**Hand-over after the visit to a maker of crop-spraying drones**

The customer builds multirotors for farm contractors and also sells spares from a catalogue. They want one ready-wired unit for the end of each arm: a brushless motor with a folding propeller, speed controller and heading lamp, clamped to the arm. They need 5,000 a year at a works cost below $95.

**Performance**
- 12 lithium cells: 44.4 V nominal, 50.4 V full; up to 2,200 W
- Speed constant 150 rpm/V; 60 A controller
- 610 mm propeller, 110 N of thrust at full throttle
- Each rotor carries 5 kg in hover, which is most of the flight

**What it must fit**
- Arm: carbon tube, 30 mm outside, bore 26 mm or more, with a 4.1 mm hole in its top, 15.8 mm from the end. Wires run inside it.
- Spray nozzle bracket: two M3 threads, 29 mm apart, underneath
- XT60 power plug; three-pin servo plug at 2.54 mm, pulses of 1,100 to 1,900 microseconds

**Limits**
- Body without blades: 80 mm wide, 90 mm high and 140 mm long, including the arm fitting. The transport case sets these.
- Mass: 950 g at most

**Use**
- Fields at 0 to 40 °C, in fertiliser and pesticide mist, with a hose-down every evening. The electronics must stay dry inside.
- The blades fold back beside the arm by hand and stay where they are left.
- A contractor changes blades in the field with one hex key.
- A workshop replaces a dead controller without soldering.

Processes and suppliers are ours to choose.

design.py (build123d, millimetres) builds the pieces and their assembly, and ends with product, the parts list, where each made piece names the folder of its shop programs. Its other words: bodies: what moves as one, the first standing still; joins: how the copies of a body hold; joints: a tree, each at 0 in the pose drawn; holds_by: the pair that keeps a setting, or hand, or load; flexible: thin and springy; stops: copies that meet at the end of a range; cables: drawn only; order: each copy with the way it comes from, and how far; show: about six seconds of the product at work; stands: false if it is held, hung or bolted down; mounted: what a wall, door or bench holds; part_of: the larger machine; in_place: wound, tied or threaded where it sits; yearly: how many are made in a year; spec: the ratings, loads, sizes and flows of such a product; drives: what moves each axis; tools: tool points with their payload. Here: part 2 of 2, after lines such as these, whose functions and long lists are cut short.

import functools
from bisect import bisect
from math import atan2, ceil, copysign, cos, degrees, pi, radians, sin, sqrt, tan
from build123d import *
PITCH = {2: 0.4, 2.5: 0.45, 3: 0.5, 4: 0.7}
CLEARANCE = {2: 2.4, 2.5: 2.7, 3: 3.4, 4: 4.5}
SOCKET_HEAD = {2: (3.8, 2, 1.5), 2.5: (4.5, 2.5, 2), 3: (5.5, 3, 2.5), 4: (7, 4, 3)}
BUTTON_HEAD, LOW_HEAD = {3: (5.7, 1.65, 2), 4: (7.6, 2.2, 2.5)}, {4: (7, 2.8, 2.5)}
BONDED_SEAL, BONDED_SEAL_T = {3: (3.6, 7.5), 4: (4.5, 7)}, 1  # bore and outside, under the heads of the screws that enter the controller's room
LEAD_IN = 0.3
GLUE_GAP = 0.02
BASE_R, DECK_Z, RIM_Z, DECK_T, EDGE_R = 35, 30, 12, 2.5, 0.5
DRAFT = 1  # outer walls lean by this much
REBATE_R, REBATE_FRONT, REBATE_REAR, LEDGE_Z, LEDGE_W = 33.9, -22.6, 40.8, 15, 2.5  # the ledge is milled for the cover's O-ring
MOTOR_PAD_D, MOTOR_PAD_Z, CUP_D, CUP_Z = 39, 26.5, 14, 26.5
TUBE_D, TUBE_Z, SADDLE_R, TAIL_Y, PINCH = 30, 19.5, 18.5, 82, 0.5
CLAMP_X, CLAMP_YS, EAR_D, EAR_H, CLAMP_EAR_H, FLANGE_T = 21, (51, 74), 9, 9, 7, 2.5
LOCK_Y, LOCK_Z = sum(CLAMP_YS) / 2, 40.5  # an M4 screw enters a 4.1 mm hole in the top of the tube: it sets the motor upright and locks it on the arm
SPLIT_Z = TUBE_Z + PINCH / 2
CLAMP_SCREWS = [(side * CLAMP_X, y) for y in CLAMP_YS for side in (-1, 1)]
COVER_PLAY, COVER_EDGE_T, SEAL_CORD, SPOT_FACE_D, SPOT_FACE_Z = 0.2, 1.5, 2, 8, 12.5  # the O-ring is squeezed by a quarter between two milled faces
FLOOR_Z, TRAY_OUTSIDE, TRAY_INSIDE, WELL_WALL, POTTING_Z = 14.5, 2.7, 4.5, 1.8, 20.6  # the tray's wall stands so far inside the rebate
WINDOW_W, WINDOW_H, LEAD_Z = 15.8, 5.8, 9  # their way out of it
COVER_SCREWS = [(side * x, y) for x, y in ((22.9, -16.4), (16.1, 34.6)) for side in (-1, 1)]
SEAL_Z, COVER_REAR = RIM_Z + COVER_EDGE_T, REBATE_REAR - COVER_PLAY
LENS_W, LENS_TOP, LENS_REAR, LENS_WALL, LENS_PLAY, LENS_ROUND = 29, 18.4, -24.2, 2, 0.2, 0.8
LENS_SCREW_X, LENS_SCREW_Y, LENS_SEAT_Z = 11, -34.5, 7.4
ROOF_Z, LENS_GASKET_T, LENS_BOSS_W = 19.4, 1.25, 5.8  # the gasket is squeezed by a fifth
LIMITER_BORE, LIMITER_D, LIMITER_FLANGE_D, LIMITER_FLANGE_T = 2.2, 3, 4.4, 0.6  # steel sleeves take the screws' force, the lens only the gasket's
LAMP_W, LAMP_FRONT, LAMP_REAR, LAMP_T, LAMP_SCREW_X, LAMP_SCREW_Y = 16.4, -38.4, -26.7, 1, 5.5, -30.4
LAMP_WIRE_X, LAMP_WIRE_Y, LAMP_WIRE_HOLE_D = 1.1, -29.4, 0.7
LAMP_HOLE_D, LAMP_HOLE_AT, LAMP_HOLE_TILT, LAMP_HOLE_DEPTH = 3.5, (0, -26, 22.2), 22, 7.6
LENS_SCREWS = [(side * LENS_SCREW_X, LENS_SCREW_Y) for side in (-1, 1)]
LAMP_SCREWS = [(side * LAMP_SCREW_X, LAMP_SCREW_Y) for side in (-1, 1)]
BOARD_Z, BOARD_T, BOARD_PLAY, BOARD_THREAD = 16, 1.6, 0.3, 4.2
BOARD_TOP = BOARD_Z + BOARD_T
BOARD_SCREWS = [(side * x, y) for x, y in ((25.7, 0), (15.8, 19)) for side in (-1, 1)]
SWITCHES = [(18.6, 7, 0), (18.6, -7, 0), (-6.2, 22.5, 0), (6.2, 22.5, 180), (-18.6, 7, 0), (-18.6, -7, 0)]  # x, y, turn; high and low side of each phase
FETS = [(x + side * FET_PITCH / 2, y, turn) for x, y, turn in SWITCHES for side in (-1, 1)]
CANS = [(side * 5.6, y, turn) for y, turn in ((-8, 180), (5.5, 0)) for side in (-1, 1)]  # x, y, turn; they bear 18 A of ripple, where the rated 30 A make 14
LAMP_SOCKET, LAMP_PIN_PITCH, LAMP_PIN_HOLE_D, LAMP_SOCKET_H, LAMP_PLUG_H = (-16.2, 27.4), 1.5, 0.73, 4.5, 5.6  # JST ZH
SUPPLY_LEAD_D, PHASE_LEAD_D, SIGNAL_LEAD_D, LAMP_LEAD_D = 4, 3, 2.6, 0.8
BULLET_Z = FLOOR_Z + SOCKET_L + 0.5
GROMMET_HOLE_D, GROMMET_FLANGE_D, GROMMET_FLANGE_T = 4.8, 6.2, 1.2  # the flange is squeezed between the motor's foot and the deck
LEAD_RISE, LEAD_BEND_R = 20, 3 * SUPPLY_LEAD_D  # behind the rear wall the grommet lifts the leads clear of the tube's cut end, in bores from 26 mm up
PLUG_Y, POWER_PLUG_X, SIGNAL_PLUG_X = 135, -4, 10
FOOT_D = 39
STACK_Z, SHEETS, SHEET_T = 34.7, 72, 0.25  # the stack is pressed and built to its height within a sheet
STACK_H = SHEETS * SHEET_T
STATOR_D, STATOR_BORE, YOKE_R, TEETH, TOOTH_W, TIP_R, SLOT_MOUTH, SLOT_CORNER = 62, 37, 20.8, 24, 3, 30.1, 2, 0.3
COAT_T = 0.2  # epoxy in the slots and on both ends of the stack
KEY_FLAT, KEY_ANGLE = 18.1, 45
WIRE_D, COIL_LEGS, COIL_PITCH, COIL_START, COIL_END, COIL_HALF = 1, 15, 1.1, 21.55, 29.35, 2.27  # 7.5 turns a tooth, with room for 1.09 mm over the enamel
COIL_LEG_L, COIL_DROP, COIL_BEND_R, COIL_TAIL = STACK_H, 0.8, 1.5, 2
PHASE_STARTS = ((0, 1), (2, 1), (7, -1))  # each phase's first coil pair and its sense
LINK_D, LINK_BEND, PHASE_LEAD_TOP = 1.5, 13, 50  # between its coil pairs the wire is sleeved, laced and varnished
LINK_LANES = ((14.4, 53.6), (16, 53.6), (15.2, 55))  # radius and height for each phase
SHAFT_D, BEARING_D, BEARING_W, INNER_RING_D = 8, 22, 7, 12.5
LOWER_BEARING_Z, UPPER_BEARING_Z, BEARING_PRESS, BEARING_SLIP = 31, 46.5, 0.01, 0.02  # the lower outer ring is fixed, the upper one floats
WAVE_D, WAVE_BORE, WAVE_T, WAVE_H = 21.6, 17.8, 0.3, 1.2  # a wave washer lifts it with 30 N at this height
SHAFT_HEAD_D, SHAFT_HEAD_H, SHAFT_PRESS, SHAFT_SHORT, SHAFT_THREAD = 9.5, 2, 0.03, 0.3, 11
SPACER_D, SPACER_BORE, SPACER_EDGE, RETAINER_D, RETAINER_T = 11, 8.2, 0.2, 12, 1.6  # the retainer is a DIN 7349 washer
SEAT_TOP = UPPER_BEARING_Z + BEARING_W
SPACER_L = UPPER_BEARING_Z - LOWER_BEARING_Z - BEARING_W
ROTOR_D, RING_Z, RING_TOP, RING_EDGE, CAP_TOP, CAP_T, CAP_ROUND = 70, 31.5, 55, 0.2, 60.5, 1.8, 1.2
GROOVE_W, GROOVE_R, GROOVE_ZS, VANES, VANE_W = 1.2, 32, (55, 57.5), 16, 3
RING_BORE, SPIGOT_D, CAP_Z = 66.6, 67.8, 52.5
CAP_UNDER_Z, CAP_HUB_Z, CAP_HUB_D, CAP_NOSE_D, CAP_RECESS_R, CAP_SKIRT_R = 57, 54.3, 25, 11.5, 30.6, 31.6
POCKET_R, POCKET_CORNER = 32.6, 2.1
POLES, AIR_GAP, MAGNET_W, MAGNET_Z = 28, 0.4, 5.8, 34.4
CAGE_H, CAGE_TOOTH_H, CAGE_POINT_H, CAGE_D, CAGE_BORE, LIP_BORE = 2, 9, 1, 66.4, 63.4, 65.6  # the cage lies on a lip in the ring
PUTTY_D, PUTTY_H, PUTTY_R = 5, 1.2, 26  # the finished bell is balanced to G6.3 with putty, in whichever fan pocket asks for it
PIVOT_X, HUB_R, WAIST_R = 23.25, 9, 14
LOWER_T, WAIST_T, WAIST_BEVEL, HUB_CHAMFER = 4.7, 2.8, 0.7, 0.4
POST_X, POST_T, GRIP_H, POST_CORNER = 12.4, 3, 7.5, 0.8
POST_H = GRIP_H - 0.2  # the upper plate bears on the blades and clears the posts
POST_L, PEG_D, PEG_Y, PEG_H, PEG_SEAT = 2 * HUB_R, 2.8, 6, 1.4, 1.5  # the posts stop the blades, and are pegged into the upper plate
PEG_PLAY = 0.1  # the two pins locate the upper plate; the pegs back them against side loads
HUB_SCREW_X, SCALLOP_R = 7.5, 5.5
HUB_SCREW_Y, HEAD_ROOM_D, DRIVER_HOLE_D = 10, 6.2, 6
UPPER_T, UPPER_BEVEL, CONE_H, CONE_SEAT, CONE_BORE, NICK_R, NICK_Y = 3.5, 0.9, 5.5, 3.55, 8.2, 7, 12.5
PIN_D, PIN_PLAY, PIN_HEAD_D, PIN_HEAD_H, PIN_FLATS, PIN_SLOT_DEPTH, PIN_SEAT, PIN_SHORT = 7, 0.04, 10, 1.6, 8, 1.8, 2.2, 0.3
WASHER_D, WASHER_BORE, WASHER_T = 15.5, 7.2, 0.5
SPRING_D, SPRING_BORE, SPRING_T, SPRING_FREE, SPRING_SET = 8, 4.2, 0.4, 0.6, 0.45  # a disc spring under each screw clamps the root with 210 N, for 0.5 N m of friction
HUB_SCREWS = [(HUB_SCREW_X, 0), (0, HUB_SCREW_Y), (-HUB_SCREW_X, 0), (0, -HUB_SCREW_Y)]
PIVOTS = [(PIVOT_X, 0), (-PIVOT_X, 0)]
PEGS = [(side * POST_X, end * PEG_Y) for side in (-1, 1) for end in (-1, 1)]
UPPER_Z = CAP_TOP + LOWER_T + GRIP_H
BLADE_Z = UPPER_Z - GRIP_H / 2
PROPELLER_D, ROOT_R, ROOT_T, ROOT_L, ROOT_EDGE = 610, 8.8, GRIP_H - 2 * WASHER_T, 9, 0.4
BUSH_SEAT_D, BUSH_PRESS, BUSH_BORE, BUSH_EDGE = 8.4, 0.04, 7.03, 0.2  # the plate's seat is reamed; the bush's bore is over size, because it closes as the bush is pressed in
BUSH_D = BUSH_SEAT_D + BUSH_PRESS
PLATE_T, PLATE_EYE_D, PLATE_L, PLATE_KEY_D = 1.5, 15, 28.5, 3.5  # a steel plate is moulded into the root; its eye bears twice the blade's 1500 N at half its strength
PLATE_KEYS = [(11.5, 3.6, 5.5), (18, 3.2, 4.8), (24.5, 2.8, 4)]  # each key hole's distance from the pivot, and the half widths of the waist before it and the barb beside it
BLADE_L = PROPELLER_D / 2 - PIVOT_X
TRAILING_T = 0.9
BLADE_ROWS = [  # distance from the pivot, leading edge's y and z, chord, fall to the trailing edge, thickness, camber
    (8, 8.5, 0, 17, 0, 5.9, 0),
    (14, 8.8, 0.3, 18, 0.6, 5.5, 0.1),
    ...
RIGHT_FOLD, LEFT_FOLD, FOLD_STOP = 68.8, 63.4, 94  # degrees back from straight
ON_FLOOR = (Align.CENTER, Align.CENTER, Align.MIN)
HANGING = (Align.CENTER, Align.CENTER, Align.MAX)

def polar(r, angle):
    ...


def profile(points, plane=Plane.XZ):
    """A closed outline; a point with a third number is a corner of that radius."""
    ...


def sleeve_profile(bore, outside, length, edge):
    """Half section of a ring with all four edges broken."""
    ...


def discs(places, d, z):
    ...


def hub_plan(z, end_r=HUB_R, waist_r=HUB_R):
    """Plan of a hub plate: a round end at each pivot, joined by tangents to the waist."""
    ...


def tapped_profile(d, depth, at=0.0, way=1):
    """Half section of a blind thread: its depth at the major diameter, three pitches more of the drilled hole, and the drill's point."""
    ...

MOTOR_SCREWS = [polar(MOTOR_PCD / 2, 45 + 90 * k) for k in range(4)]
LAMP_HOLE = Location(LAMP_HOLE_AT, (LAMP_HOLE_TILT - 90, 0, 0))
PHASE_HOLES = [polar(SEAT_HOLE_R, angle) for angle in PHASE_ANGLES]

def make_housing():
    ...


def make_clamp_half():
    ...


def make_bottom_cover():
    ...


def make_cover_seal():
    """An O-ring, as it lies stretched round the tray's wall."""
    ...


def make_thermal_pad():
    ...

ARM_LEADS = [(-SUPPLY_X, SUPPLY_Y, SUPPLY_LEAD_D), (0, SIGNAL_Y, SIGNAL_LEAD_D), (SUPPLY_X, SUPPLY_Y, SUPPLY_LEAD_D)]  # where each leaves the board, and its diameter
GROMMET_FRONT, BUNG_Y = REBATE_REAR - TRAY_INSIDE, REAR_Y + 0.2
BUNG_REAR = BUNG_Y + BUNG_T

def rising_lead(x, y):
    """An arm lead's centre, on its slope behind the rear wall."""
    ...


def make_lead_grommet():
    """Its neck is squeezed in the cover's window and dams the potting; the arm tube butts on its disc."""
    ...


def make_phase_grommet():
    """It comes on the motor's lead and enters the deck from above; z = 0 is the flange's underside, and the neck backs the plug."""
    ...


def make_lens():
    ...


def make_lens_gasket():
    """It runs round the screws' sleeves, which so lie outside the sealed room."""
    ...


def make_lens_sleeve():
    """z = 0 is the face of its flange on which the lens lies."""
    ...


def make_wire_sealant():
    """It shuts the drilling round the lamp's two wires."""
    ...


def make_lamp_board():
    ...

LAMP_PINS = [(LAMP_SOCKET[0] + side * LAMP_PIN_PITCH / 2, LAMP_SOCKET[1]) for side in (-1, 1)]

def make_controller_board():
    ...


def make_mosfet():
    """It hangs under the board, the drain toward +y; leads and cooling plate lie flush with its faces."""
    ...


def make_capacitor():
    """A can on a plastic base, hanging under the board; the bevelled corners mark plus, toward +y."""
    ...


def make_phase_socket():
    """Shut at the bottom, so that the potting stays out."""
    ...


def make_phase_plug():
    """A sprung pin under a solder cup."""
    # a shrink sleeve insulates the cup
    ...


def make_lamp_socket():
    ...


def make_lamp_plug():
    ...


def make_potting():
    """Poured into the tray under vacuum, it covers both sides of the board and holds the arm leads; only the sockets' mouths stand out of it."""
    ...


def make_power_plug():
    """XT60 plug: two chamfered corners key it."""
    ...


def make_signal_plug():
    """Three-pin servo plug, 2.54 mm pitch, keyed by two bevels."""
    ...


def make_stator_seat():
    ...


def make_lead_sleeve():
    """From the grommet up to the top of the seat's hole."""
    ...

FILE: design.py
def slot_outline(coat=0.0):
    """Corners of one stator slot about +x, bare or coated, with their radii; its mouth runs out past the rim."""
    half, tooth, mouth, corner = pi / TEETH, TOOTH_W / 2 + coat, SLOT_MOUTH / 2 - coat, SLOT_CORNER - coat
    flank = lambda r: (r * cos(half) + tooth * sin(half), r * sin(half) - tooth * cos(half))
    side = [(*flank(YOKE_R + coat), corner), (*flank(TIP_R - coat), corner), (flank(TIP_R - coat)[0] + 0.2, mouth), (STATOR_D / 2 + 0.6, mouth)]
    return [(p[0], -p[1], *p[2:]) for p in side] + side[::-1]


def make_lamination():
    slot = profile(slot_outline(), Plane.XY)
    with BuildPart() as sheet:
        with BuildSketch():
            Circle(STATOR_D / 2)
            with BuildSketch(mode=Mode.SUBTRACT):
                Circle(STATOR_BORE / 2)
                with Locations(Location(polar(KEY_FLAT, KEY_ANGLE), KEY_ANGLE)):
                    Rectangle(3, 20, align=(Align.MIN, Align.CENTER), mode=Mode.SUBTRACT)
            with PolarLocations(0, TEETH):
                add(slot, mode=Mode.SUBTRACT)
        extrude(amount=SHEET_T)
    return sheet.part


def make_stack_coat():
    """The insulation between stack and winding; bore, shoulder and the teeth's faces stay bare."""
    bare, coated = profile(slot_outline(), Plane.XY), profile(slot_outline(COAT_T), Plane.XY)
    with BuildPart() as coat:
        for slot, z, height, mode in ((coated, -COAT_T, STACK_H + 2 * COAT_T, Mode.ADD), (bare, 0, STACK_H, Mode.SUBTRACT)):
            with BuildSketch(Plane.XY.offset(z)):
                Circle(STATOR_D / 2)
                Circle(FOOT_D / 2 + COAT_T, mode=Mode.SUBTRACT)
                with PolarLocations(0, TEETH):
                    add(slot, mode=Mode.SUBTRACT)
            extrude(amount=height, mode=mode)
    return coat.part


def coil_legs():
    """Where the wire passes through the slots, in the order of winding: outward along one tooth, then inward along its neighbour in the other sense."""
    reach = [COIL_START + k * COIL_PITCH / 2 for k in range(COIL_LEGS - 1)] + [COIL_END]
    tooth = lambda angle: [Vector(r, COIL_HALF * (-1) ** k).rotate(Axis.Z, angle) for k, r in enumerate(reach)]
    return tooth(-180 / TEETH) + tooth(180 / TEETH)[::-1]


def coil_ends():
    """Both ends of a coil pair's wire, and the ways in which they point."""
    inward = [Vector(*polar(-1, side * 180 / TEETH)) for side in (-1, 1)]
    legs = coil_legs()
    return [(leg + way * (COIL_BEND_R + COIL_TAIL) + Vector(0, 0, COIL_LEG_L / 2 + COIL_BEND_R), way) for leg, way in zip((legs[0], legs[-1]), inward)]


def coil_path():
    """The wire's centre line about the middle of the stack, edge by edge."""
    legs, up, ends = coil_legs(), Vector(0, 0, 1), coil_ends()
    with BuildLine() as path:
        here = Line(ends[0][0], ends[0][0] - ends[0][1] * COIL_TAIL) @ 1
        here = TangentArc(here, legs[0] + up * COIL_LEG_L / 2, tangent=-ends[0][1]) @ 1
        for k, leg in enumerate(legs):
            way, crossing = up * (-1) ** (k + 1), k == COIL_LEGS - 1
            level = way * (COIL_LEG_L / 2 + COIL_DROP * crossing)
            here = Line(here, leg + level) @ 1
            if crossing:  # over to the second tooth, clear of its own turns
                across = (legs[k + 1] - leg).normalized()
                here = TangentArc(here, here + (way + across) * COIL_HALF, tangent=way) @ 1
                here = Line(here, legs[k + 1] + level + (way - across) * COIL_HALF) @ 1
                here = TangentArc(here, legs[k + 1] + level, tangent=across) @ 1
            elif k + 1 < len(legs):
                here = TangentArc(here, legs[k + 1] + level, tangent=way) @ 1
        here = TangentArc(here, ends[1][0] - ends[1][1] * COIL_TAIL, tangent=up) @ 1
        Line(here, ends[1][0])
    return path.wire()


def make_coil_pair():
    path = coil_path()
    with BuildPart() as coil:
        with BuildSketch(Plane(path @ 0, z_dir=path % 0)):
            Circle(WIRE_D / 2)
        sweep(path=path)
    return coil.part


# ---------------------------------------------------------------- rotor
def cap_outline():
    """Radius and height of the cap's rim and top, with the grooves; z = 0 is the end of its spigot."""
    spigot, rim, top = SPIGOT_D / 2 - GLUE_GAP, ROTOR_D / 2, CAP_TOP - CAP_Z
    points = [(spigot - LEAD_IN, 0), (spigot, LEAD_IN)]
    for outer, z in zip((spigot, rim), GROOVE_ZS):
        points += [(outer, z - CAP_Z), (GROOVE_R, z - CAP_Z), (GROOVE_R, z - CAP_Z + GROOVE_W), (rim, z - CAP_Z + GROOVE_W)]
    return points + [(rim, top, CAP_ROUND)]


def cap_underside():
    """From the shaft's bore out to the spigot."""
    bore, nose, hub, c = SHAFT_D / 2, CAP_NOSE_D / 2, CAP_HUB_D / 2, LEAD_IN
    top, nose_z, hub_z, under = CAP_TOP - CAP_Z, SEAT_TOP - CAP_Z, CAP_HUB_Z - CAP_Z, CAP_UNDER_Z - CAP_Z
    return [(bore + c, top), (bore, top - c), (bore, nose_z), (nose, nose_z), (nose, hub_z), (hub, hub_z), (hub, under), (CAP_RECESS_R, under), (CAP_RECESS_R, nose_z), (CAP_SKIRT_R, nose_z), (CAP_SKIRT_R, 0)]


def fan_pocket(z=0.0):
    """The room between two vanes, the first of which lies along +x."""
    apex = VANE_W / 2 / sin(pi / VANES)
    with BuildSketch(Plane.XY.offset(z)) as pocket:
        tip = Vector(*polar(apex, 180 / VANES))
        Polygon(tip, tip + (40, 0), tip + polar(40, 360 / VANES), align=None)
        Circle(POCKET_R, mode=Mode.INTERSECT)
        fillet(pocket.vertices(), POCKET_CORNER)
    return pocket.sketch


def make_rotor_cap():
    with BuildPart(mode=Mode.PRIVATE) as pocket:
        extrude(fan_pocket(), CAP_TOP - CAP_T - CAP_Z)
    with BuildPart() as cap:
        revolve(profile(cap_outline() + cap_underside()), Axis.Z)
        with PolarLocations(0, VANES):
            add(pocket.part, mode=Mode.SUBTRACT)
        extrude(discs(HUB_SCREWS, 3, 0), CAP_TOP - CAP_Z, mode=Mode.SUBTRACT)
    return cap.part


def ring_bore():
    """The ring's inside from the top down: the cap's seat, the magnets' seat, and the lip for their cage."""
    seat, bore, lip, c = SPIGOT_D / 2, RING_BORE / 2, LIP_BORE / 2, LEAD_IN
    top, step, floor = RING_TOP - RING_Z, CAP_Z - RING_Z, MAGNET_Z - CAGE_H - RING_Z
    return [(seat + c, top), (seat, top - c), (seat, step), (bore + c, step), (bore, step - c), (bore, floor), (lip, floor), (lip, RING_EDGE), (lip + RING_EDGE, 0)]


def make_rotor_ring():
    rim, top, c = ROTOR_D / 2, RING_TOP - RING_Z, RING_EDGE
    with BuildPart() as ring:
        revolve(profile([(rim - c, 0), (rim, c), (rim, top - c), (rim - c, top)] + ring_bore()), Axis.Z)
    return ring.part


def make_magnet():
    with BuildPart() as magnet:
        with BuildSketch():
            Circle(RING_BORE / 2 - GLUE_GAP)
            Circle(STATOR_D / 2 + AIR_GAP, mode=Mode.SUBTRACT)
            Rectangle(ROTOR_D, MAGNET_W, align=(Align.MIN, Align.CENTER), mode=Mode.INTERSECT)
        extrude(amount=STACK_H)
    return magnet.part


def make_magnet_cage():
    """A comb ring that goes in first; the magnets slide down between its pointed teeth."""
    with BuildSketch() as rim:
        Circle(CAGE_D / 2)
        Circle(CAGE_BORE / 2, mode=Mode.SUBTRACT)
    with BuildSketch(Plane.XY.offset(CAGE_H)) as teeth:
        add(rim.sketch)
        with PolarLocations(RING_BORE / 2, POLES):
            Rectangle(6, MAGNET_W + 0.1, mode=Mode.SUBTRACT)
    with BuildPart() as cage:
        extrude(teeth.sketch, CAGE_TOOTH_H, taper=0.5)
        extrude(cage.faces().group_by(Axis.Z)[-1], CAGE_POINT_H, taper=15)
        extrude(rim.sketch, CAGE_H)
    return cage.part


def make_balance_putty():
    with BuildPart() as putty:
        Cylinder(PUTTY_D / 2, PUTTY_H, align=HANGING)
        fillet(putty.faces().sort_by(Axis.Z)[0].edges(), 1)
    return putty.part


SHAFT_L = CAP_TOP - LOWER_BEARING_Z - SHAFT_SHORT


def shaft_outline():
    """From the threaded end up to the head, whose underside is z = 0; the head is the propeller's pilot."""
    journal, seat, head, c = SHAFT_D / 2, (SHAFT_D + SHAFT_PRESS) / 2, SHAFT_HEAD_D / 2 - 0.02, LEAD_IN
    seat_z = SEAT_TOP - CAP_TOP + 0.5
    return [(journal - c, -SHAFT_L), (journal, 0.5 - SHAFT_L), (journal, seat_z), (seat, seat_z), (seat, 0), (head, 0), (head, SHAFT_HEAD_H - 0.5), (head - 0.5, SHAFT_HEAD_H)]


def make_shaft():
    with BuildPart() as shaft:
        revolve(profile([(0, -SHAFT_L), *shaft_outline(), (0, SHAFT_HEAD_H)]), Axis.Z)
        revolve(tapped_profile(4, SHAFT_THREAD, -SHAFT_L), Axis.Z, mode=Mode.SUBTRACT)
    return shaft.part


def make_bearing_spacer():
    with BuildPart() as spacer:
        revolve(sleeve_profile(SPACER_BORE, SPACER_D, SPACER_L, SPACER_EDGE), Axis.Z)
    return spacer.part


def make_retaining_washer():
    with BuildPart() as washer:
        Cylinder(RETAINER_D / 2, RETAINER_T, align=ON_FLOOR)
        Hole(4.3 / 2)
    return washer.part


def make_wave_washer():
    """Three waves, at its working height."""
    swing = (WAVE_H - WAVE_T) / 2
    rim = lambda d: Edge.make_spline([(*polar(d / 2, a), swing * (1 + cos(radians(3 * a)))) for a in range(0, 360, 10)], periodic=True)
    with BuildPart() as washer:
        extrude(Face.make_surface_from_curves(rim(WAVE_BORE), rim(WAVE_D)), WAVE_T, (0, 0, 1))
    return washer.part


def make_bearing_inner_ring():
    with BuildPart() as ring:
        revolve(sleeve_profile(SHAFT_D, INNER_RING_D, BEARING_W, 0.2), Axis.Z)
    return ring.part


def make_bearing_outer_ring():
    """With the balls and both seals."""
    bore, rim, land, w, c = INNER_RING_D / 2 + 0.05, BEARING_D / 2, BEARING_D / 2 - 1.6, BEARING_W, LEAD_IN
    with BuildPart() as ring:
        revolve(profile([(bore, c), (land, c), (land, 0), (rim - c, 0), (rim, c), (rim, w - c), (rim - c, w), (land, w), (land, w - c), (bore, w - c)]), Axis.Z)
    return ring.part


# ---------------------------------------------------------------- propeller
def waist_bevel_plan(z, grow):
    """The line of the bevel on the lower plate's waist, which runs out toward the pivots."""
    return hub_plan(z, HUB_R + WAIST_BEVEL + 0.1 + grow, WAIST_R + grow)


def posts_plan(z):
    with BuildSketch(Plane.XY.offset(z)) as posts:
        with Locations((-POST_X, 0), (POST_X, 0)):
            RectangleRounded(POST_T, POST_L, POST_CORNER)
    return posts.sketch


def pin_slots(z):
    with BuildSketch(Plane.XY.offset(z)) as slots:
        with Locations(*PIVOTS):
            RectangleRounded(PIN_HEAD_D + 1, PIN_FLATS + 0.1, 2.1)
    return slots.sketch


def make_lower_hub_plate():
    with BuildPart() as plate:
        extrude(hub_plan(0, HUB_R, WAIST_R), LOWER_T)
        chamfer(plate.faces().sort_by(Axis.Z)[0].edges(), HUB_CHAMFER)
        with BuildPart(mode=Mode.INTERSECT):  # the waist is stepped down and bevelled
            start = WAIST_T - WAIST_BEVEL - 1
            extrude(waist_bevel_plan(start, 1), WAIST_BEVEL + 1, taper=45)
            extrude(waist_bevel_plan(start, 1), -start)
            with Locations((0, 0, start)):
                Box(80, 2 * HUB_R, LOWER_T, align=ON_FLOOR)
        extrude(posts_plan(LOWER_T), POST_H)
        extrude(discs(PEGS, PEG_D - PEG_PLAY, LOWER_T + POST_H), PEG_H)
        extrude(discs(HUB_SCREWS[1::2], 2 * SCALLOP_R, WAIST_T), LOWER_T - WAIST_T, mode=Mode.SUBTRACT)
        extrude(discs(HUB_SCREWS[::2], HEAD_ROOM_D, WAIST_T), LOWER_T - WAIST_T, mode=Mode.SUBTRACT)
        extrude(discs(HUB_SCREWS, CLEARANCE[3], 0), WAIST_T, mode=Mode.SUBTRACT)
        extrude(discs([(0, 0)], SHAFT_HEAD_D, 0), LOWER_T, mode=Mode.SUBTRACT)
        extrude(discs(PIVOTS, PIN_D, 0), LOWER_T, mode=Mode.SUBTRACT)
        extrude(pin_slots(0), PIN_SLOT_DEPTH, mode=Mode.SUBTRACT)
        Cone(SHAFT_HEAD_D / 2 + LEAD_IN, SHAFT_HEAD_D / 2 - 1, LEAD_IN + 1, align=ON_FLOOR, mode=Mode.SUBTRACT)
    return plate.part


def upper_plate_plan(z=0.0):
    """Nicked on both sides, so that a driver reaches the screws below."""
    with BuildSketch(Plane.XY.offset(z)) as plan:
        SlotCenterToCenter(2 * PIVOT_X, 2 * HUB_R)
        with Locations((0, NICK_Y), (0, -NICK_Y)):
            Circle(NICK_R, mode=Mode.SUBTRACT)
        fillet([v for v in plan.vertices() if abs(v.X) < NICK_R], 2)
    return plan.sketch


def make_upper_hub_plate():
    foot_r = HUB_R - UPPER_BEVEL
    with BuildPart() as plate:
        extrude(upper_plate_plan(), UPPER_T)
        chamfer(plate.faces().sort_by(Axis.Z)[-1].edges(), UPPER_BEVEL)
        with Locations(*[(x, y, UPPER_T) for x, y in PIVOTS]):
            Cone(foot_r, foot_r - (CONE_H - UPPER_T), CONE_H - UPPER_T, align=ON_FLOOR)
        with Locations(*[(x, y, CONE_H) for x, y in PIVOTS]):
            CounterBoreHole(CLEARANCE[4] / 2, CONE_BORE / 2, CONE_H - CONE_SEAT)
        for places, d, depth in ((PIVOTS, PIN_D, PIN_SEAT), (PEGS, PEG_D, PEG_SEAT)):
            extrude(discs(places, d, 0), depth, mode=Mode.SUBTRACT)
            with Locations(*places):
                Cone(d / 2 + LEAD_IN, d / 2 - 0.5, LEAD_IN + 0.5, align=ON_FLOOR, mode=Mode.SUBTRACT)
        extrude(discs(HUB_SCREWS[::2], DRIVER_HOLE_D, 0), UPPER_T, mode=Mode.SUBTRACT)
    return plate.part


PIN_L = LOWER_T - PIN_SLOT_DEPTH + GRIP_H + PIN_SEAT - PIN_SHORT


def pin_outline():
    """From the head to the tip; z = 0 is the head's bearing face."""
    head, shank, c = PIN_HEAD_D / 2, (PIN_D - PIN_PLAY) / 2, LEAD_IN
    return [(head - c, -PIN_HEAD_H), (head, c - PIN_HEAD_H), (head, 0), (shank, 0), (shank, PIN_L - c), (shank - c, PIN_L)]


def make_pivot_pin():
    with BuildPart() as pin:
        revolve(profile([(2, -PIN_HEAD_H), *pin_outline(), (2, PIN_L)]), Axis.Z)  # tapped M4 right through
        Box(20, PIN_FLATS, 40, mode=Mode.INTERSECT)
    return pin.part


def make_friction_washer():
    with BuildPart() as washer:
        Cylinder(WASHER_D / 2, WASHER_T, align=ON_FLOOR)
        Hole(WASHER_BORE / 2)
    return washer.part


def make_disc_spring():
    """Unloaded; the screw's head presses it down to its set height."""
    rim, bore = SPRING_D / 2, SPRING_BORE / 2
    with BuildPart() as spring:
        revolve(profile([(rim, 0), (rim, SPRING_T), (bore, SPRING_FREE), (bore, SPRING_FREE - SPRING_T)]), Axis.Z)
    return spring.part


def make_root_bush():
    with BuildPart() as bush:
        revolve(sleeve_profile(BUSH_BORE, BUSH_D, ROOT_T, BUSH_EDGE), Axis.Z)
    return bush.part


def root_plate_outline():
    """Corners and their radii: the eye, then a tang whose barbs face the pivot."""
    eye = PLATE_EYE_D / 2
    flank = [(-eye, eye, eye - 0.1), (eye / 3, eye, eye / 2)]
    for x, waist, barb in PLATE_KEYS:
        flank += [(x - 2.6, waist, 0.8), (x - 0.6, barb, 0.8), (x + 0.8, barb, 0.8)]
    flank += [(PLATE_L, 1.5, 1.2)]
    return [(x, -y, r) for x, y, r in flank] + flank[::-1]


def make_root_plate():
    with BuildPart() as plate:
        extrude(profile(root_plate_outline(), Plane.XY), PLATE_T)
        Hole(BUSH_SEAT_D / 2)
        with Locations(*[(x, 0) for x, *_ in PLATE_KEYS]):
            Hole(PLATE_KEY_D / 2)
    return plate.part


def blade_row(x):
    """The blade's sizes at x, on smooth curves through its rows."""
    xs = [row[0] for row in BLADE_ROWS]
    k = min(max(bisect(xs, x) - 1, 0), len(xs) - 2)
    rate = lambda i, j: (BLADE_ROWS[i + 1][j] - BLADE_ROWS[i][j]) / (xs[i + 1] - xs[i])
    slope = lambda i, j: rate(0, j) if i == 0 else rate(i - 1, j) if i == len(xs) - 1 else (rate(i - 1, j) * (xs[i + 1] - xs[i]) + rate(i, j) * (xs[i] - xs[i - 1])) / (xs[i + 1] - xs[i - 1])
    h = xs[k + 1] - xs[k]
    t = (x - xs[k]) / h
    return [(1 + 2 * t) * (1 - t) ** 2 * BLADE_ROWS[k][j] + t * (1 - t) ** 2 * h * slope(k, j) + t * t * (3 - 2 * t) * BLADE_ROWS[k + 1][j] + t * t * (t - 1) * h * slope(k + 1, j) for j in range(1, 7)]


def airfoil_point(x, u, side):
    """A point at u of the chord from the leading edge: on the back (1), the face (-1) or the camber line (0). The thickness is a NACA four-digit one."""
    lead_y, lead_z, chord, fall, thick, camber = blade_row(x)
    edge = TRAILING_T + 3.3 * max(0, 1 - (x - BLADE_ROWS[0][0]) / 24) ** 1.5  # the trailing edge thickens into the root
    naca = 10 * (0.2969 * sqrt(u) - 0.126 * u - 0.3516 * u**2 + 0.2843 * u**3 - 0.1036 * u**4)
    return Vector(x, lead_y - chord * u, lead_z - fall * u + 4 * camber * u * (1 - u) + side * ((thick - 0.33 * edge) * naca + edge * u) / 2)


BLADE_STATIONS = [*range(8, 80, 6), *range(80, 250, 10), 250, 258, 264, 269, 273, 276.5, 279.5, BLADE_L]


def blade_section(x):
    steps = range(-9, 10)
    points = [airfoil_point(x, 1 - cos(pi / 2 * k / 9), 1 if k > 0 else -1) for k in steps]
    return Face(Wire([Edge.make_spline(points, parameters=list(range(len(steps)))), Edge.make_line(points[-1], points[0])]))


def blade_body():
    """The blade's outside."""
    with BuildPart() as root:
        with BuildSketch() as eye:
            Circle(ROOT_R)
            Rectangle(ROOT_L, 2 * ROOT_R, align=(Align.MIN, Align.CENTER))
            fillet(eye.vertices().group_by(Axis.X)[-1], 1)
        extrude(amount=ROOT_T / 2, taper=DRAFT)
        fillet(root.faces().sort_by(Axis.Z)[-1].edges(), ROOT_EDGE)
        mirror(about=Plane.XY)
    with BuildPart() as body:
        loft([blade_section(x) for x in BLADE_STATIONS])
        add(root.part)
    return body.part


def make_blade():
    body, plate = blade_body(), make_root_plate()
    with BuildPart() as blade:
        add(body)
        with Locations((0, 0, -PLATE_T / 2)):
            add(plate, mode=Mode.SUBTRACT)
        Hole(BUSH_D / 2)
    return blade.part


# ---------------------------------------------------------------- screws
def make_screw(d, length, heads=SOCKET_HEAD):
    head_d, head_h, key = heads[d]
    r, head, tip = d / 2, head_d / 2, 0.12 * d
    with BuildPart() as screw:
        with BuildSketch(Plane.XZ):
            with BuildLine():
                if heads is BUTTON_HEAD:
                    Polyline((0.4 * head, head_h), (0, head_h), (0, -length), (r - tip, -length), (r, tip - length), (r, 0), (head, 0), (head, 0.15 * head_h))
                    RadiusArc((head, 0.15 * head_h), (0.4 * head, head_h), -1.1 * head)
                else:
                    Polyline((0, head_h), (0, -length), (r - tip, -length), (r, tip - length), (r, 0), (head, 0), (head, 0.9 * head_h), (head - 0.1 * head_h, head_h), close=True)
            make_face()
        revolve(axis=Axis.Z)
        with BuildSketch(Plane.XY.offset(head_h)):
            RegularPolygon(key / 2, 6, major_radius=False)
        extrude(amount=-0.55 * head_h, mode=Mode.SUBTRACT)
    return screw.part


def make_bonded_seal(d):
    """A steel ring, which takes the screw's force, with a rubber lip inside."""
    bore, outside = BONDED_SEAL[d]
    with BuildPart() as seal:
        Cylinder(outside / 2, BONDED_SEAL_T, align=ON_FLOOR)
        Hole(bore / 2)
    return seal.part


def from_below(x, y, z):
    return Location((x, y, z), (180, 0, 0))


if __name__ == "__main__":
    lamination, coil_pair, magnet, mosfet, capacitor = make_lamination(), make_coil_pair(), make_magnet(), make_mosfet(), make_capacitor()
    inner_ring, outer_ring, grommet = make_bearing_inner_ring(), make_bearing_outer_ring(), make_phase_grommet()
    blade, bush, root_plate, pin, washer, spring = make_blade(), make_root_bush(), make_root_plate(), make_pivot_pin(), make_friction_washer(), make_disc_spring()
    pad, phase_socket, phase_plug, lead_sleeve, lens_sleeve = make_thermal_pad(), make_phase_socket(), make_phase_plug(), make_lead_sleeve(), make_lens_sleeve()
    motor_screw, clamp_screw, pivot_screw, hub_screw = make_screw(4, 12), make_screw(4, 16), make_screw(4, 10, LOW_HEAD), make_screw(3, 8)
    cover_screw, lens_screw, small_screw = make_screw(3, 14, BUTTON_HEAD), make_screw(2, 16), make_screw(2, 5)
    cover_screw_seal, motor_screw_seal = make_bonded_seal(3), make_bonded_seal(4)
    roots = [Location((PIVOT_X, 0, BLADE_Z), (0, 0, RIGHT_FOLD)), Location((-PIVOT_X, 0, BLADE_Z), (0, 0, 180 - LEFT_FOLD))]
    assembly = Compound(children=[
        Location((0, 0, 0)) * make_housing(),  # Housing-1
        Location((0, 0, 0)) * make_bottom_cover(),  # Bottom cover-1
        Location((0, 0, (SEAL_Z + LEDGE_Z) / 2)) * make_cover_seal(),  # Cover seal-1

        *[from_below(x, y, SPOT_FACE_Z) * cover_screw_seal for x, y in COVER_SCREWS],  # Cover screw seal
        *[from_below(x, y, SPOT_FACE_Z - BONDED_SEAL_T) * cover_screw for x, y in COVER_SCREWS],  # Cover screw
        Location((0, 0, SPLIT_Z), (0, 180, 0)) * make_clamp_half(),  # Clamp half-1
        *[from_below(x, y, SPLIT_Z - CLAMP_EAR_H) * clamp_screw for x, y in CLAMP_SCREWS],  # Clamp screw
        Location((0, LOCK_Y, LOCK_Z)) * make_screw(4, 10),  # Arm lock screw-1
        Location((0, 0, 0)) * make_lens(),  # Lens-1
        Location((0, 0, LENS_TOP)) * make_lens_gasket(),  # Lens gasket-1
        *[Location((x, y, LENS_SEAT_Z)) * lens_sleeve for x, y in LENS_SCREWS],  # Lens sleeve
        *[from_below(x, y, LENS_SEAT_Z - LIMITER_FLANGE_T) * lens_screw for x, y in LENS_SCREWS],  # Lens screw
        Location((0, 0, ROOF_Z), (0, 180, 0)) * make_lamp_board(),  # Lamp board-1
        *[from_below(x, y, ROOF_Z - LAMP_T) * small_screw for x, y in LAMP_SCREWS],  # Lamp screw
        LAMP_HOLE * make_wire_sealant(),  # Wire sealant-1
        Location((0, 0, BOARD_Z)) * make_controller_board(),  # Controller board-1
        *[Location((x, y, BOARD_Z), (0, 0, turn)) * mosfet for x, y, turn in FETS],  # MOSFET
        *[Location((x, y, BOARD_Z), (0, 0, turn)) * capacitor for x, y, turn in CANS],  # Bulk capacitor
        *[Location((x, y, FLOOR_Z)) * phase_socket for x, y in PHASE_HOLES],  # Phase socket
        Location((*LAMP_SOCKET, BOARD_TOP)) * make_lamp_socket(),  # Lamp socket-1
        Location((*LAMP_SOCKET, BOARD_TOP)) * make_lamp_plug(),  # Lamp plug-1
        *[Location((x, y, BOARD_TOP)) * small_screw for x, y in BOARD_SCREWS],  # Board screw
        *[Location((x, y, FLOOR_Z)) * pad for x, y, _ in SWITCHES],  # Thermal pad
        Location((0, 0, 0)) * make_potting(),  # Potting-1
        Location((0, 0, 0)) * make_lead_grommet(),  # Lead grommet-1
        *[Location((x, y, DECK_Z)) * grommet for x, y in PHASE_HOLES],  # Phase grommet
        *[Location((x, y, BULLET_Z)) * phase_plug for x, y in PHASE_HOLES],  # Phase plug
        *[Location((x, y, DECK_Z + GROMMET_FLANGE_T)) * lead_sleeve for x, y in PHASE_HOLES],  # Lead sleeve
        Location((POWER_PLUG_X, PLUG_Y, 0)) * make_power_plug(),  # Power plug-1
        Location((SIGNAL_PLUG_X, PLUG_Y, 0)) * make_signal_plug(),  # Signal plug-1
        Location((0, 0, DECK_Z)) * make_stator_seat(),  # Stator seat-1
        *[from_below(x, y, MOTOR_PAD_Z) * motor_screw_seal for x, y in MOTOR_SCREWS],  # Motor screw seal
        *[from_below(x, y, MOTOR_PAD_Z - BONDED_SEAL_T) * motor_screw for x, y in MOTOR_SCREWS],  # Motor screw
        *[Location((0, 0, STACK_Z + k * SHEET_T)) * lamination for k in range(SHEETS)],  # Lamination
        Location((0, 0, STACK_Z)) * make_stack_coat(),  # Stack coat-1
        *[Location((0, 0, STACK_Z + STACK_H / 2), (0, 0, k * 720 / TEETH)) * coil_pair for k in range(TEETH // 2)],  # Coil pair
        *[Location((0, 0, z)) * outer_ring for z in (LOWER_BEARING_Z, UPPER_BEARING_Z)],  # Bearing outer ring
        *[Location((0, 0, z)) * inner_ring for z in (LOWER_BEARING_Z, UPPER_BEARING_Z)],  # Bearing inner ring
        Location((0, 0, LOWER_BEARING_Z + BEARING_W)) * make_bearing_spacer(),  # Bearing spacer-1
        Location((0, 0, UPPER_BEARING_Z - WAVE_H)) * make_wave_washer(),  # Wave washer-1
        Location((0, 0, CAP_TOP)) * make_shaft(),  # Shaft-1
        Location((0, 0, LOWER_BEARING_Z - RETAINER_T)) * make_retaining_washer(),  # Retaining washer-1
        from_below(0, 0, LOWER_BEARING_Z - RETAINER_T) * make_screw(4, 10, BUTTON_HEAD),  # Retaining screw-1
        Location((0, 0, CAP_Z)) * make_rotor_cap(),  # Rotor cap-1
        Location((*polar(PUTTY_R, 180 / VANES), CAP_TOP - CAP_T)) * make_balance_putty(),  # Balance putty-1
        Location((0, 0, RING_Z)) * make_rotor_ring(),  # Rotor ring-1
        *[Location((0, 0, MAGNET_Z), (0, 0, k * 360 / POLES)) * magnet for k in range(POLES)],  # Magnet
        Location((0, 0, MAGNET_Z - CAGE_H)) * make_magnet_cage(),  # Magnet cage-1
        Location((0, 0, CAP_TOP)) * make_lower_hub_plate(),  # Lower hub plate-1
        *[Location((x, y, CAP_TOP + WAIST_T)) * hub_screw for x, y in HUB_SCREWS],  # Hub screw
        *[Location((x, y, CAP_TOP + PIN_SLOT_DEPTH)) * pin for x, y in PIVOTS],  # Pivot pin
        *[Location((x, y, z)) * washer for x, y in PIVOTS for z in (CAP_TOP + LOWER_T, UPPER_Z - WASHER_T)],  # Friction washer
        *[root * blade for root in roots],  # Blade
        *[root * Pos(0, 0, -ROOT_T / 2) * bush for root in roots],  # Root bush
        *[root * Pos(0, 0, -PLATE_T / 2) * root_plate for root in roots],  # Root plate
        Location((0, 0, UPPER_Z)) * make_upper_hub_plate(),  # Upper hub plate-1
        *[Location((x, y, UPPER_Z + CONE_SEAT)) * spring for x, y in PIVOTS],  # Disc spring
        *[Location((x, y, UPPER_Z + CONE_SEAT + SPRING_SET)) * pivot_screw for x, y in PIVOTS],  # Pivot screw
    ])


# ---------------------------------------------------------------- product
def copies(name, count):
    return [f"{name}-{k + 1}" for k in range(count)]


def put(names, way=None, travel=30):
    return {"put": [names] if isinstance(names, str) else names, **({"from": way, "travel": travel} if way else {})}


def poured(name):
    return {"put": [name], "in_place": "poured"}


def wire(d, finish, points):
    """A lead on the base through (place, direction) pairs."""
    return {"d": d, "finish": finish, "through": [["base", [round(v, 2) for v in at], [round(v, 3) for v in way]] for at, way in points]}


UP, DOWN, AFT = (0, 0, 1), (0, 0, -1), (0, 1, 0)
LAMINATIONS, COILS, MAGNETS, MOSFETS = copies("Lamination", SHEETS), copies("Coil pair", TEETH // 2), copies("Magnet", POLES), copies("MOSFET", len(FETS))
CAPACITORS, THERMAL_PADS, SOCKETS, PLUGS = copies("Bulk capacitor", len(CANS)), copies("Thermal pad", len(SWITCHES)), copies("Phase socket", 3), copies("Phase plug", 3)
BLACK_PAINT, BLACK_ANODISED = "#26272a paint", "#26272a anodised"


def arm_lead(x, y, d, finish, plug_x, plug_z):
    """Down from the board, aft through the potting and the grommet, and along the arm to its plug."""
    return wire(d, finish, [((x, y, BOARD_Z), DOWN), ((x, y, LEAD_Z + GROMMET_FRONT - y), DOWN), ((x, GROMMET_FRONT, LEAD_Z), AFT), ((x, COVER_REAR, LEAD_Z), AFT),
                            (rising_lead(x, BUNG_REAR), (0, *polar(1, LEAD_RISE))), ((x, TAIL_Y, LEAD_Z + 4), AFT), ((plug_x, PLUG_Y - 3, plug_z), AFT), ((plug_x, PLUG_Y, plug_z), AFT)])


def winding_link(start, end, r, z):
    """The winding's wire from one coil or lead to the next, laid round the top of the stator seat; start and end are a place and the way out of it."""
    first, last = (degrees(atan2(at.Y, at.X)) for at, _ in (start, end))
    span = (last - first + 180) % 360 - 180
    sense, lane = copysign(1, span), abs(span) - 2 * LINK_BEND
    steps = ceil(lane / 30)
    angles = [first + sense * (LINK_BEND + lane * k / steps) for k in range(steps + 1)] if steps > 0 else []
    return wire(LINK_D, "black rubber", [start, *[((*polar(r, a), z), (*polar(sense, a + 90), 0)) for a in angles], (end[0], -end[1])])


def winding():
    """Delta winding for 24 slots and 28 poles: each phase runs from one lead to the next through every third coil pair, in alternating sense."""
    leads = [(Vector(x, y, PHASE_LEAD_TOP), Vector(UP)) for x, y in PHASE_HOLES]
    for phase, (first_pair, sense) in enumerate(PHASE_STARTS):
        ends = [leads[phase]]
        for k in range(TEETH // 6):
            turn = (first_pair - 3 * k) * 720 / TEETH
            ends += [(at.rotate(Axis.Z, turn) + (0, 0, STACK_Z + STACK_H / 2), way.rotate(Axis.Z, turn)) for at, way in coil_ends()][::sense * (-1) ** k]
        ends.append(leads[(phase + 1) % 3])
        yield from (winding_link(start, end, *LINK_LANES[phase]) for start, end in zip(ends[::2], ends[1::2]))


def lamp_lead(side, finish):
    """From the lamp board through the slanted drilling, and round the motor's screws to its plug; the way is long enough to plug it with the cover lowered."""
    slant, aside, z = Vector(0, *polar(1, LAMP_HOLE_TILT)), side * LAMP_LEAD_D / 2, CUP_Z - 2
    mouth, leaving = (Vector(LAMP_HOLE_AT) + (aside, 0, 0) + slant * depth for depth in (0, LAMP_HOLE_DEPTH - 0.6))
    round_screws = [((*polar(MOTOR_PAD_D / 2 + 1 - aside, a), z), (*polar(1, a - 90), 0)) for a in (230, 200, 170, 145)]
    x, y = LAMP_PINS[side > 0]
    return wire(LAMP_LEAD_D, finish, [((side * LAMP_WIRE_X, LAMP_WIRE_Y, ROOF_Z), UP), (mouth, slant), (leaving, slant), ((-4, leaving.Y + 3 + aside, z), (-1, 0, 0)), *round_screws,
                                      ((x, y - 3, BOARD_TOP + LAMP_PLUG_H + 3), AFT), ((x, y, BOARD_TOP + LAMP_PLUG_H), DOWN)])


# Rails
#   44.4 V (50.4 V full), 60 A: from the aircraft's battery through the XT60 plug and two 12 AWG leads to the bridge, four bulk capacitors, a ceramic one at each half bridge and a surge diode;
#     fuse and cell protection belong to the aircraft
#   12 V, 0.15 A: LM5164 step-down converter on the controller, for the gate drivers and the lamp
#   3.3 V, 25 mA: MCP1703 from 12 V, for the processor and the current amplifier
# Motor: twelve 100 V MOSFETs in pairs with three 4 A drivers, 53 A at the peak, by three bullet plugs and 16 AWG leads; the rotor's position comes from the back EMF
#   The bridge loses 8 W at 30 A and 22 W at 53 A; through their metal backs and the pads the MOSFETs then stand 11 K above the cover
# Lamp: 12 V, 54 mA, switched by a 2N7002, by two wires from a keyed plug
# Sensors: 0.5 milliohm shunt, bus voltage divider and NTC thermistor, all on the controller
# Throttle and telemetry: three-core cable from the servo plug, soldered into the board and potted; 10 ohms keep the motor's current out of its ground core
#   The drive stops when its pulses do, and the power plug isolates the unit
CABLES = [
    arm_lead(*ARM_LEADS[0], "red rubber", POWER_PLUG_X - 3.6, 4.1),
    arm_lead(*ARM_LEADS[2], "black rubber", POWER_PLUG_X + 3.6, 4.1),
    arm_lead(*ARM_LEADS[1], "grey rubber", SIGNAL_PLUG_X, 1.35),
    *[wire(PHASE_LEAD_D, finish, [((x, y, z), DOWN) for z in (PHASE_LEAD_TOP, DECK_Z, BULLET_Z + 1)]) for (x, y), finish in zip(PHASE_HOLES, ("blue rubber", "yellow rubber", "orange rubber"))],
    *winding(),
    lamp_lead(-1, "red rubber"),
    lamp_lead(1, "black rubber"),
]


product = {
    "name": "Drone propulsion unit, 150 KV, 12S, with folding propeller",
    "yearly": 5000,
    "part_of": "spraying multirotor",
    "stands": False,
    "mounted": ["Housing-1"],
    "pieces": {
        "Housing": {"folder": "housing", "material": "aluminium A380", "finish": BLACK_PAINT},
        "Bottom cover": {"folder": "bottom_cover", "material": "aluminium A380", "finish": BLACK_PAINT},
        "Clamp half": {"folder": "clamp_half", "material": "aluminium A380", "finish": BLACK_PAINT},
        "Cover seal": {"bought": "O-ring 66 x 2, silicone", "material": "silicone", "finish": "black rubber", "grams": 0.8},
        "Cover screw seal": {"bought": "bonded seal M3, 3.6 x 7.5 x 1, stainless with an FKM lip", "material": "stainless steel 304", "finish": "stainless steel", "grams": 0.2},
        "Motor screw seal": {"bought": "bonded seal M4, 4.5 x 7 x 1, stainless with an FKM lip", "material": "stainless steel 304", "finish": "stainless steel", "grams": 0.15},
        "Lens": {"folder": "lens", "material": "PC", "finish": "#5a5d60 clear"},
        "Lens gasket": {"folder": "lens_gasket", "material": "silicone", "finish": "black rubber"},
        "Lamp board": {"folder": "lamp_board", "material": "FR4", "finish": "black plastic"},
        "Controller board": {"folder": "controller_board", "material": "FR4", "finish": "green plastic"},
        "Thermal pad": {"folder": "thermal_pad", "material": "silicone", "finish": "#7fa8d0 plastic"},  # soft, ceramic-filled and insulating
        "Lead grommet": {"folder": "lead_grommet", "material": "silicone", "finish": "black rubber"},
        "Phase grommet": {"folder": "phase_grommet", "material": "silicone", "finish": "black rubber"},
        "Stator seat": {"folder": "stator_seat", "material": "aluminium 6061-T6", "finish": BLACK_ANODISED},
        "Lamination": {"folder": "lamination", "material": "electrical steel M270-35A", "finish": "steel"},
        "Stack coat": {"bought": "insulating epoxy resin for stator coating, 180 C class", "material": "epoxy resin", "finish": "green plastic", "grams": 3.4},
        "Coil pair": {"folder": "coil_pair", "material": "copper", "finish": "copper", "flexible": True},  # soft enamelled wire of the 180 C class, flyer-wound on the teeth and stiff once varnished
        "Rotor cap": {"folder": "rotor_cap", "material": "aluminium 7075-T6", "finish": BLACK_ANODISED},
        "Rotor ring": {"folder": "rotor_ring", "material": "mild steel S235", "finish": BLACK_PAINT},
        "Magnet cage": {"folder": "magnet_cage", "material": "PA6-GF30", "finish": "black plastic"},
        "Shaft": {"folder": "shaft", "material": "stainless steel 420", "finish": "stainless steel"},
        "Bearing spacer": {"folder": "bearing_spacer", "material": "stainless steel 303", "finish": "stainless steel"},
        "Retaining washer": {"bought": "thick washer DIN 7349 M4, 4.3 x 12 x 1.6", "material": "stainless steel 304", "finish": "stainless steel", "grams": 1.2},
        "Lower hub plate": {"folder": "lower_hub_plate", "material": "aluminium 7075-T6", "finish": BLACK_ANODISED},
        "Upper hub plate": {"folder": "upper_hub_plate", "material": "aluminium 7075-T6", "finish": BLACK_ANODISED},
        "Pivot pin": {"folder": "pivot_pin", "material": "stainless steel 303", "finish": "stainless steel"},
        "Blade": {"folder": "blade", "material": "PA6-GF30", "finish": "#333436 plastic"},
        "Root bush": {"folder": "root_bush", "material": "phosphor bronze", "finish": "bronze"},
        "Root plate": {"folder": "root_plate", "material": "stainless spring steel 301", "finish": "stainless steel"},
        "Magnet": {"bought": "neodymium arc magnet N45SH 5.8 x 1.9 x 18, nickel plated", "material": "NdFeB", "finish": "chrome", "grams": 1.5},
        "Bearing inner ring": {"bought": "BEARING 608", "finish": "stainless steel"},  # stainless, with two seals and C3 play
        "Bearing outer ring": {"bought": "BEARING 608", "finish": "stainless steel"},
        "Friction washer": {"folder": "friction_washer", "material": "PET", "finish": "black plastic"},
        "Wave washer": {"bought": "wave spring washer for bearing 608, 21.6 x 17.8 x 0.3, 30 N", "material": "stainless spring steel 301", "finish": "stainless steel", "grams": 0.28, "flexible": True},
        "Disc spring": {"bought": "disc spring DIN 2093 A, 8 x 4.2 x 0.4, 210 N", "material": "stainless spring steel 301", "finish": "stainless steel", "grams": 0.11, "flexible": True},
        "Balance putty": {"bought": "two-part epoxy balancing putty", "material": "epoxy", "finish": "blue plastic", "grams": 0.05},
        "MOSFET": {"bought": "MOSFET BSC040N10NS5SC 100 V 4 milliohm, dual-side cooled", "material": "epoxy", "finish": "black plastic", "grams": 0.1},
        "Bulk capacitor": {"bought": "hybrid polymer capacitor 120 uF 63 V, 10 x 12.5, 4.6 A ripple, 135 C", "material": "aluminium", "finish": "aluminium", "grams": 1.7},
        "Potting": {"bought": "two-part heat-conducting silicone potting compound, 1.6 g/cm3", "material": "silicone", "finish": "#55585c rubber", "grams": 24},
        "Wire sealant": {"bought": "neutral-cure silicone sealant", "material": "silicone", "finish": "black rubber", "grams": 0.04},
        "Phase plug": {"bought": "bullet plug 3.5 mm, 60 A, gold plated, with shrink sleeve", "material": "brass C360", "finish": "gold", "grams": 0.7},
        "Phase socket": {"bought": "bullet socket 3.5 mm, 60 A, gold plated", "material": "brass C360", "finish": "gold", "grams": 0.45},
        "Lead sleeve": {"bought": "adhesive-lined heat-shrink sleeve 4.8, 150 C", "material": "rubber EPDM", "finish": "black rubber", "grams": 0.12},
        "Lamp socket": {"bought": "JST ZH header B2B-ZR, 2 pins, 1 A", "material": "PA6", "finish": "white plastic", "grams": 0.1},
        "Lamp plug": {"bought": "JST ZH plug ZHR-2, 2 pins, 1 A", "material": "PA6", "finish": "white plastic", "grams": 0.05},
        "Power plug": {"bought": "XT60 plug 60 A", "material": "PA6", "finish": "yellow plastic", "grams": 3.5},
        "Signal plug": {"bought": "servo plug 3 pins 2.54 mm", "material": "PA6", "finish": "black plastic", "grams": 0.4},
        "Lens sleeve": {"bought": "flanged compression limiter for M2, 2.2 x 3 x 12", "material": "stainless steel 304", "finish": "stainless steel", "grams": 0.36},
        "Lens screw": {"bought": "ISO4762 M2x16", "material": "stainless steel 304", "finish": "stainless steel"},  # with a dry locking patch: liquid threadlocker would crack the lens
        "Pivot screw": {"bought": "low head socket screw DIN 7984 M4x10, with locking patch", "material": "stainless steel 304", "finish": "stainless steel", "grams": 1.5,
                        "threads": [{"male": True, "d": 4, "pitch": PITCH[4], "from": [0, 0, 0], "to": [0, 0, -10]}]},
        # these go in with medium threadlocker
        **{name: {"bought": size, "finish": "stainless steel"} for name, size in (
            ("Cover screw", "ISO7380 M3x14"), ("Clamp screw", "ISO4762 M4x16"), ("Arm lock screw", "ISO4762 M4x10"), ("Lamp screw", "ISO4762 M2x5"), ("Board screw", "ISO4762 M2x5"),
            ("Motor screw", "ISO4762 M4x12"), ("Retaining screw", "ISO7380 M4x10"), ("Hub screw", "ISO4762 M3x8"))},
    },
    "bodies": {
        "base": ["Housing-1"],
        "rotor": ["Rotor cap-1", "Rotor ring-1", "Magnet cage-1", *MAGNETS, "Balance putty-1", "Shaft-1", "Bearing spacer-1", *copies("Bearing inner ring", 2), "Retaining washer-1", "Retaining screw-1",
                  "Lower hub plate-1", "Upper hub plate-1", *copies("Hub screw", 4), *copies("Pivot pin", 2), *copies("Disc spring", 2), *copies("Pivot screw", 2), *copies("Friction washer", 4)],
        "right blade": ["Blade-1", "Root bush-1", "Root plate-1"],
        "left blade": ["Blade-2", "Root bush-2", "Root plate-2"],
    },
    "joins": [
        *[[sheet, "Stator seat-1", "glue"] for sheet in LAMINATIONS],
        ["Stack coat-1", LAMINATIONS[SHEETS // 2], "glue"],  # it is fused on to all the sheets
        *[[coil, "Stack coat-1", "glue"] for coil in COILS],  # by the impregnating varnish
        *[[name, "Stator seat-1", "glue"] for name in copies("Lead sleeve", 3)],
        ["Bearing outer ring-1", "Stator seat-1", "press"],  # with retaining compound, which holds it when the seat is hot
        *[[name, "Rotor ring-1", "glue"] for name in MAGNETS + ["Magnet cage-1"]],
        ["Shaft-1", "Rotor cap-1", "press"],
        ["Rotor cap-1", "Rotor ring-1", "glue"],
        ["Balance putty-1", "Rotor cap-1", "glue"],
        *[[name, "Controller board-1", "solder"] for name in MOSFETS + CAPACITORS + SOCKETS + ["Lamp socket-1"]],
        *[[plug, socket, "press"] for plug, socket in zip(PLUGS + ["Lamp plug-1"], SOCKETS + ["Lamp socket-1"])],
        *[[name, "Bottom cover-1", "glue"] for name in THERMAL_PADS + ["Potting-1"]],  # the pads by their adhesive backs
        ["Lead grommet-1", "Bottom cover-1", "press"],
        *[[name, "Housing-1", "press"] for name in copies("Phase grommet", 3)],
        ["Wire sealant-1", "Housing-1", "glue"],
        *[[f"Root bush-{k}", f"Root plate-{k}", "press"] for k in (1, 2)],
        *[[f"Blade-{k}", f"{insert}-{k}", "overmould"] for k in (1, 2) for insert in ("Root bush", "Root plate")],
    ],
    "joints": [
        {"name": "rotor", "type": "hinge", "on": "base", "moves": "rotor", "at": [0, 0, STACK_Z + STACK_H / 2], "axis": UP},
        {"name": "right fold", "type": "hinge", "on": "rotor", "moves": "right blade", "at": [PIVOT_X, 0, BLADE_Z], "axis": UP,
         "range": [-FOLD_STOP - RIGHT_FOLD, FOLD_STOP - RIGHT_FOLD], "holds_by": ["Blade-1", "Friction washer-1"]},
        {"name": "left fold", "type": "hinge", "on": "rotor", "moves": "left blade", "at": [-PIVOT_X, 0, BLADE_Z], "axis": UP,
         "range": [LEFT_FOLD - FOLD_STOP, LEFT_FOLD + FOLD_STOP], "holds_by": ["Blade-2", "Friction washer-3"]},
    ],
    "stops": [{"joint": joint, "at": drawn + side * FOLD_STOP, "between": [copy, "Lower hub plate-1"]}
              for joint, drawn, copy in (("right fold", -RIGHT_FOLD, "Blade-1"), ("left fold", LEFT_FOLD, "Blade-2")) for side in (-1, 1)],
    "drives": [{"joint": "rotor", "by": [COILS[0], MAGNETS[0]], "rated": 1.9, "peak": 3.4, "speed": 5300 * 6}],
    "tools": [{"on": "Lower hub plate-1", "at": [0, 0, CAP_TOP], "payload_kg": 5}],  # what one rotor lifts in the hover: it hangs from the hub and does not lie on it
    "order": [
        {"group": "wound stack", "steps": [put(LAMINATIONS[0]), *[put(sheet, UP, 5) for sheet in LAMINATIONS[1:]], poured("Stack coat-1"), {"put": COILS, "in_place": "wound"}]},
        {"group": "cap", "steps": [put("Rotor cap-1"), put("Shaft-1", UP, 35)]},
        {"group": "rotor", "steps": [  # every second magnet goes in first, so that the others are drawn both ways alike
            put("Rotor ring-1"), put("Magnet cage-1", UP), put(MAGNETS[::2], UP), put(MAGNETS[1::2], UP), put("@cap", UP), poured("Balance putty-1"),
            put(["Bearing outer ring-2", "Bearing inner ring-2"], DOWN), put("Bearing spacer-1", DOWN, 20)]},
        {"group": "motor", "steps": [
            put("Stator seat-1"), put("@wound stack", UP), put(copies("Lead sleeve", 3), UP), put(["Bearing outer ring-1", "Bearing inner ring-1"], DOWN, 15), put("Wave washer-1", UP, 15),
            put("@rotor", UP), put("Retaining washer-1", DOWN, 10), put("Retaining screw-1", DOWN, 15), put(copies("Phase grommet", 3), DOWN, 15), put(PLUGS, DOWN, 10)]},
        {"group": "controller", "steps": [put("Controller board-1"), put(MOSFETS, DOWN, 10), put(CAPACITORS, DOWN, 10), put(SOCKETS, UP, 10), put("Lamp socket-1", UP, 10)]},
        {"group": "cover", "steps": [
            put("Bottom cover-1"), put(THERMAL_PADS, UP, 10), put("@controller", UP), put(copies("Board screw", 4), UP, 15), put("Lead grommet-1", AFT, 15), poured("Potting-1"),
            put("Cover seal-1", UP, 15), put("Lamp plug-1", UP, 10)]},
        *[{"group": f"{side} blade", "steps": [put(f"Root plate-{k}"), put(f"Root bush-{k}", UP, 10), put(f"Blade-{k}", UP, 15)]} for k, side in ((1, "right"), (2, "left"))],  # the blade is moulded on
        {"group": "propeller", "steps": [
            put("Lower hub plate-1"), put(copies("Pivot pin", 2), DOWN, 15), put(["Friction washer-1", "Friction washer-3"], UP, 15), put("@right blade", UP, 15), put("@left blade", UP, 15),
            put(["Friction washer-2", "Friction washer-4"], UP, 10), put("Upper hub plate-1", UP, 10), put(copies("Disc spring", 2), UP, 10), put(copies("Pivot screw", 2), UP, 15)]},
        put("Housing-1"), put("@motor", UP, 20), put(copies("Motor screw seal", 4), DOWN), put(copies("Motor screw", 4), DOWN, 40),
        put("Lamp board-1", DOWN), put(copies("Lamp screw", 2), DOWN), poured("Wire sealant-1"),
        put("@cover", DOWN), put(copies("Cover screw seal", 4), DOWN), put(copies("Cover screw", 4), DOWN),
        put("Lens gasket-1", DOWN), put("Lens-1", DOWN), put(copies("Lens sleeve", 2), DOWN), put(copies("Lens screw", 2), DOWN),
        put("@propeller", UP, 15), put(copies("Hub screw", 4), UP),
        put("Arm lock screw-1", UP, 15), put("Clamp half-1", DOWN), put(copies("Clamp screw", 4), DOWN),
        put(["Power plug-1", "Signal plug-1"], AFT),
    ],
    "cables": CABLES,
    "show": [
        {"move": {"right fold": -RIGHT_FOLD, "left fold": LEFT_FOLD}, "seconds": 1.5},
        {"light": True, "seconds": 0.5},
        {"move": {"rotor": 1800}, "seconds": 4, "steady": True},
    ],
    "spec": {"grams": 790, "volts": 44.4, "watts": 2200,
             "loads": [{"on": "Lower hub plate-1", "newtons": 110, "way": UP, "at": [0, 0, CAP_TOP + LOWER_T]},  # full thrust
                       {"on": "Pivot pin-1", "newtons": 1500, "way": [1, 0, 0], "at": [PIVOT_X, 0, BLADE_Z]},  # a blade's pull at full speed
                       {"on": "Root bush-1", "newtons": 1500, "way": [*polar(1, RIGHT_FOLD), 0], "at": [PIVOT_X, 0, BLADE_Z]}]},
}
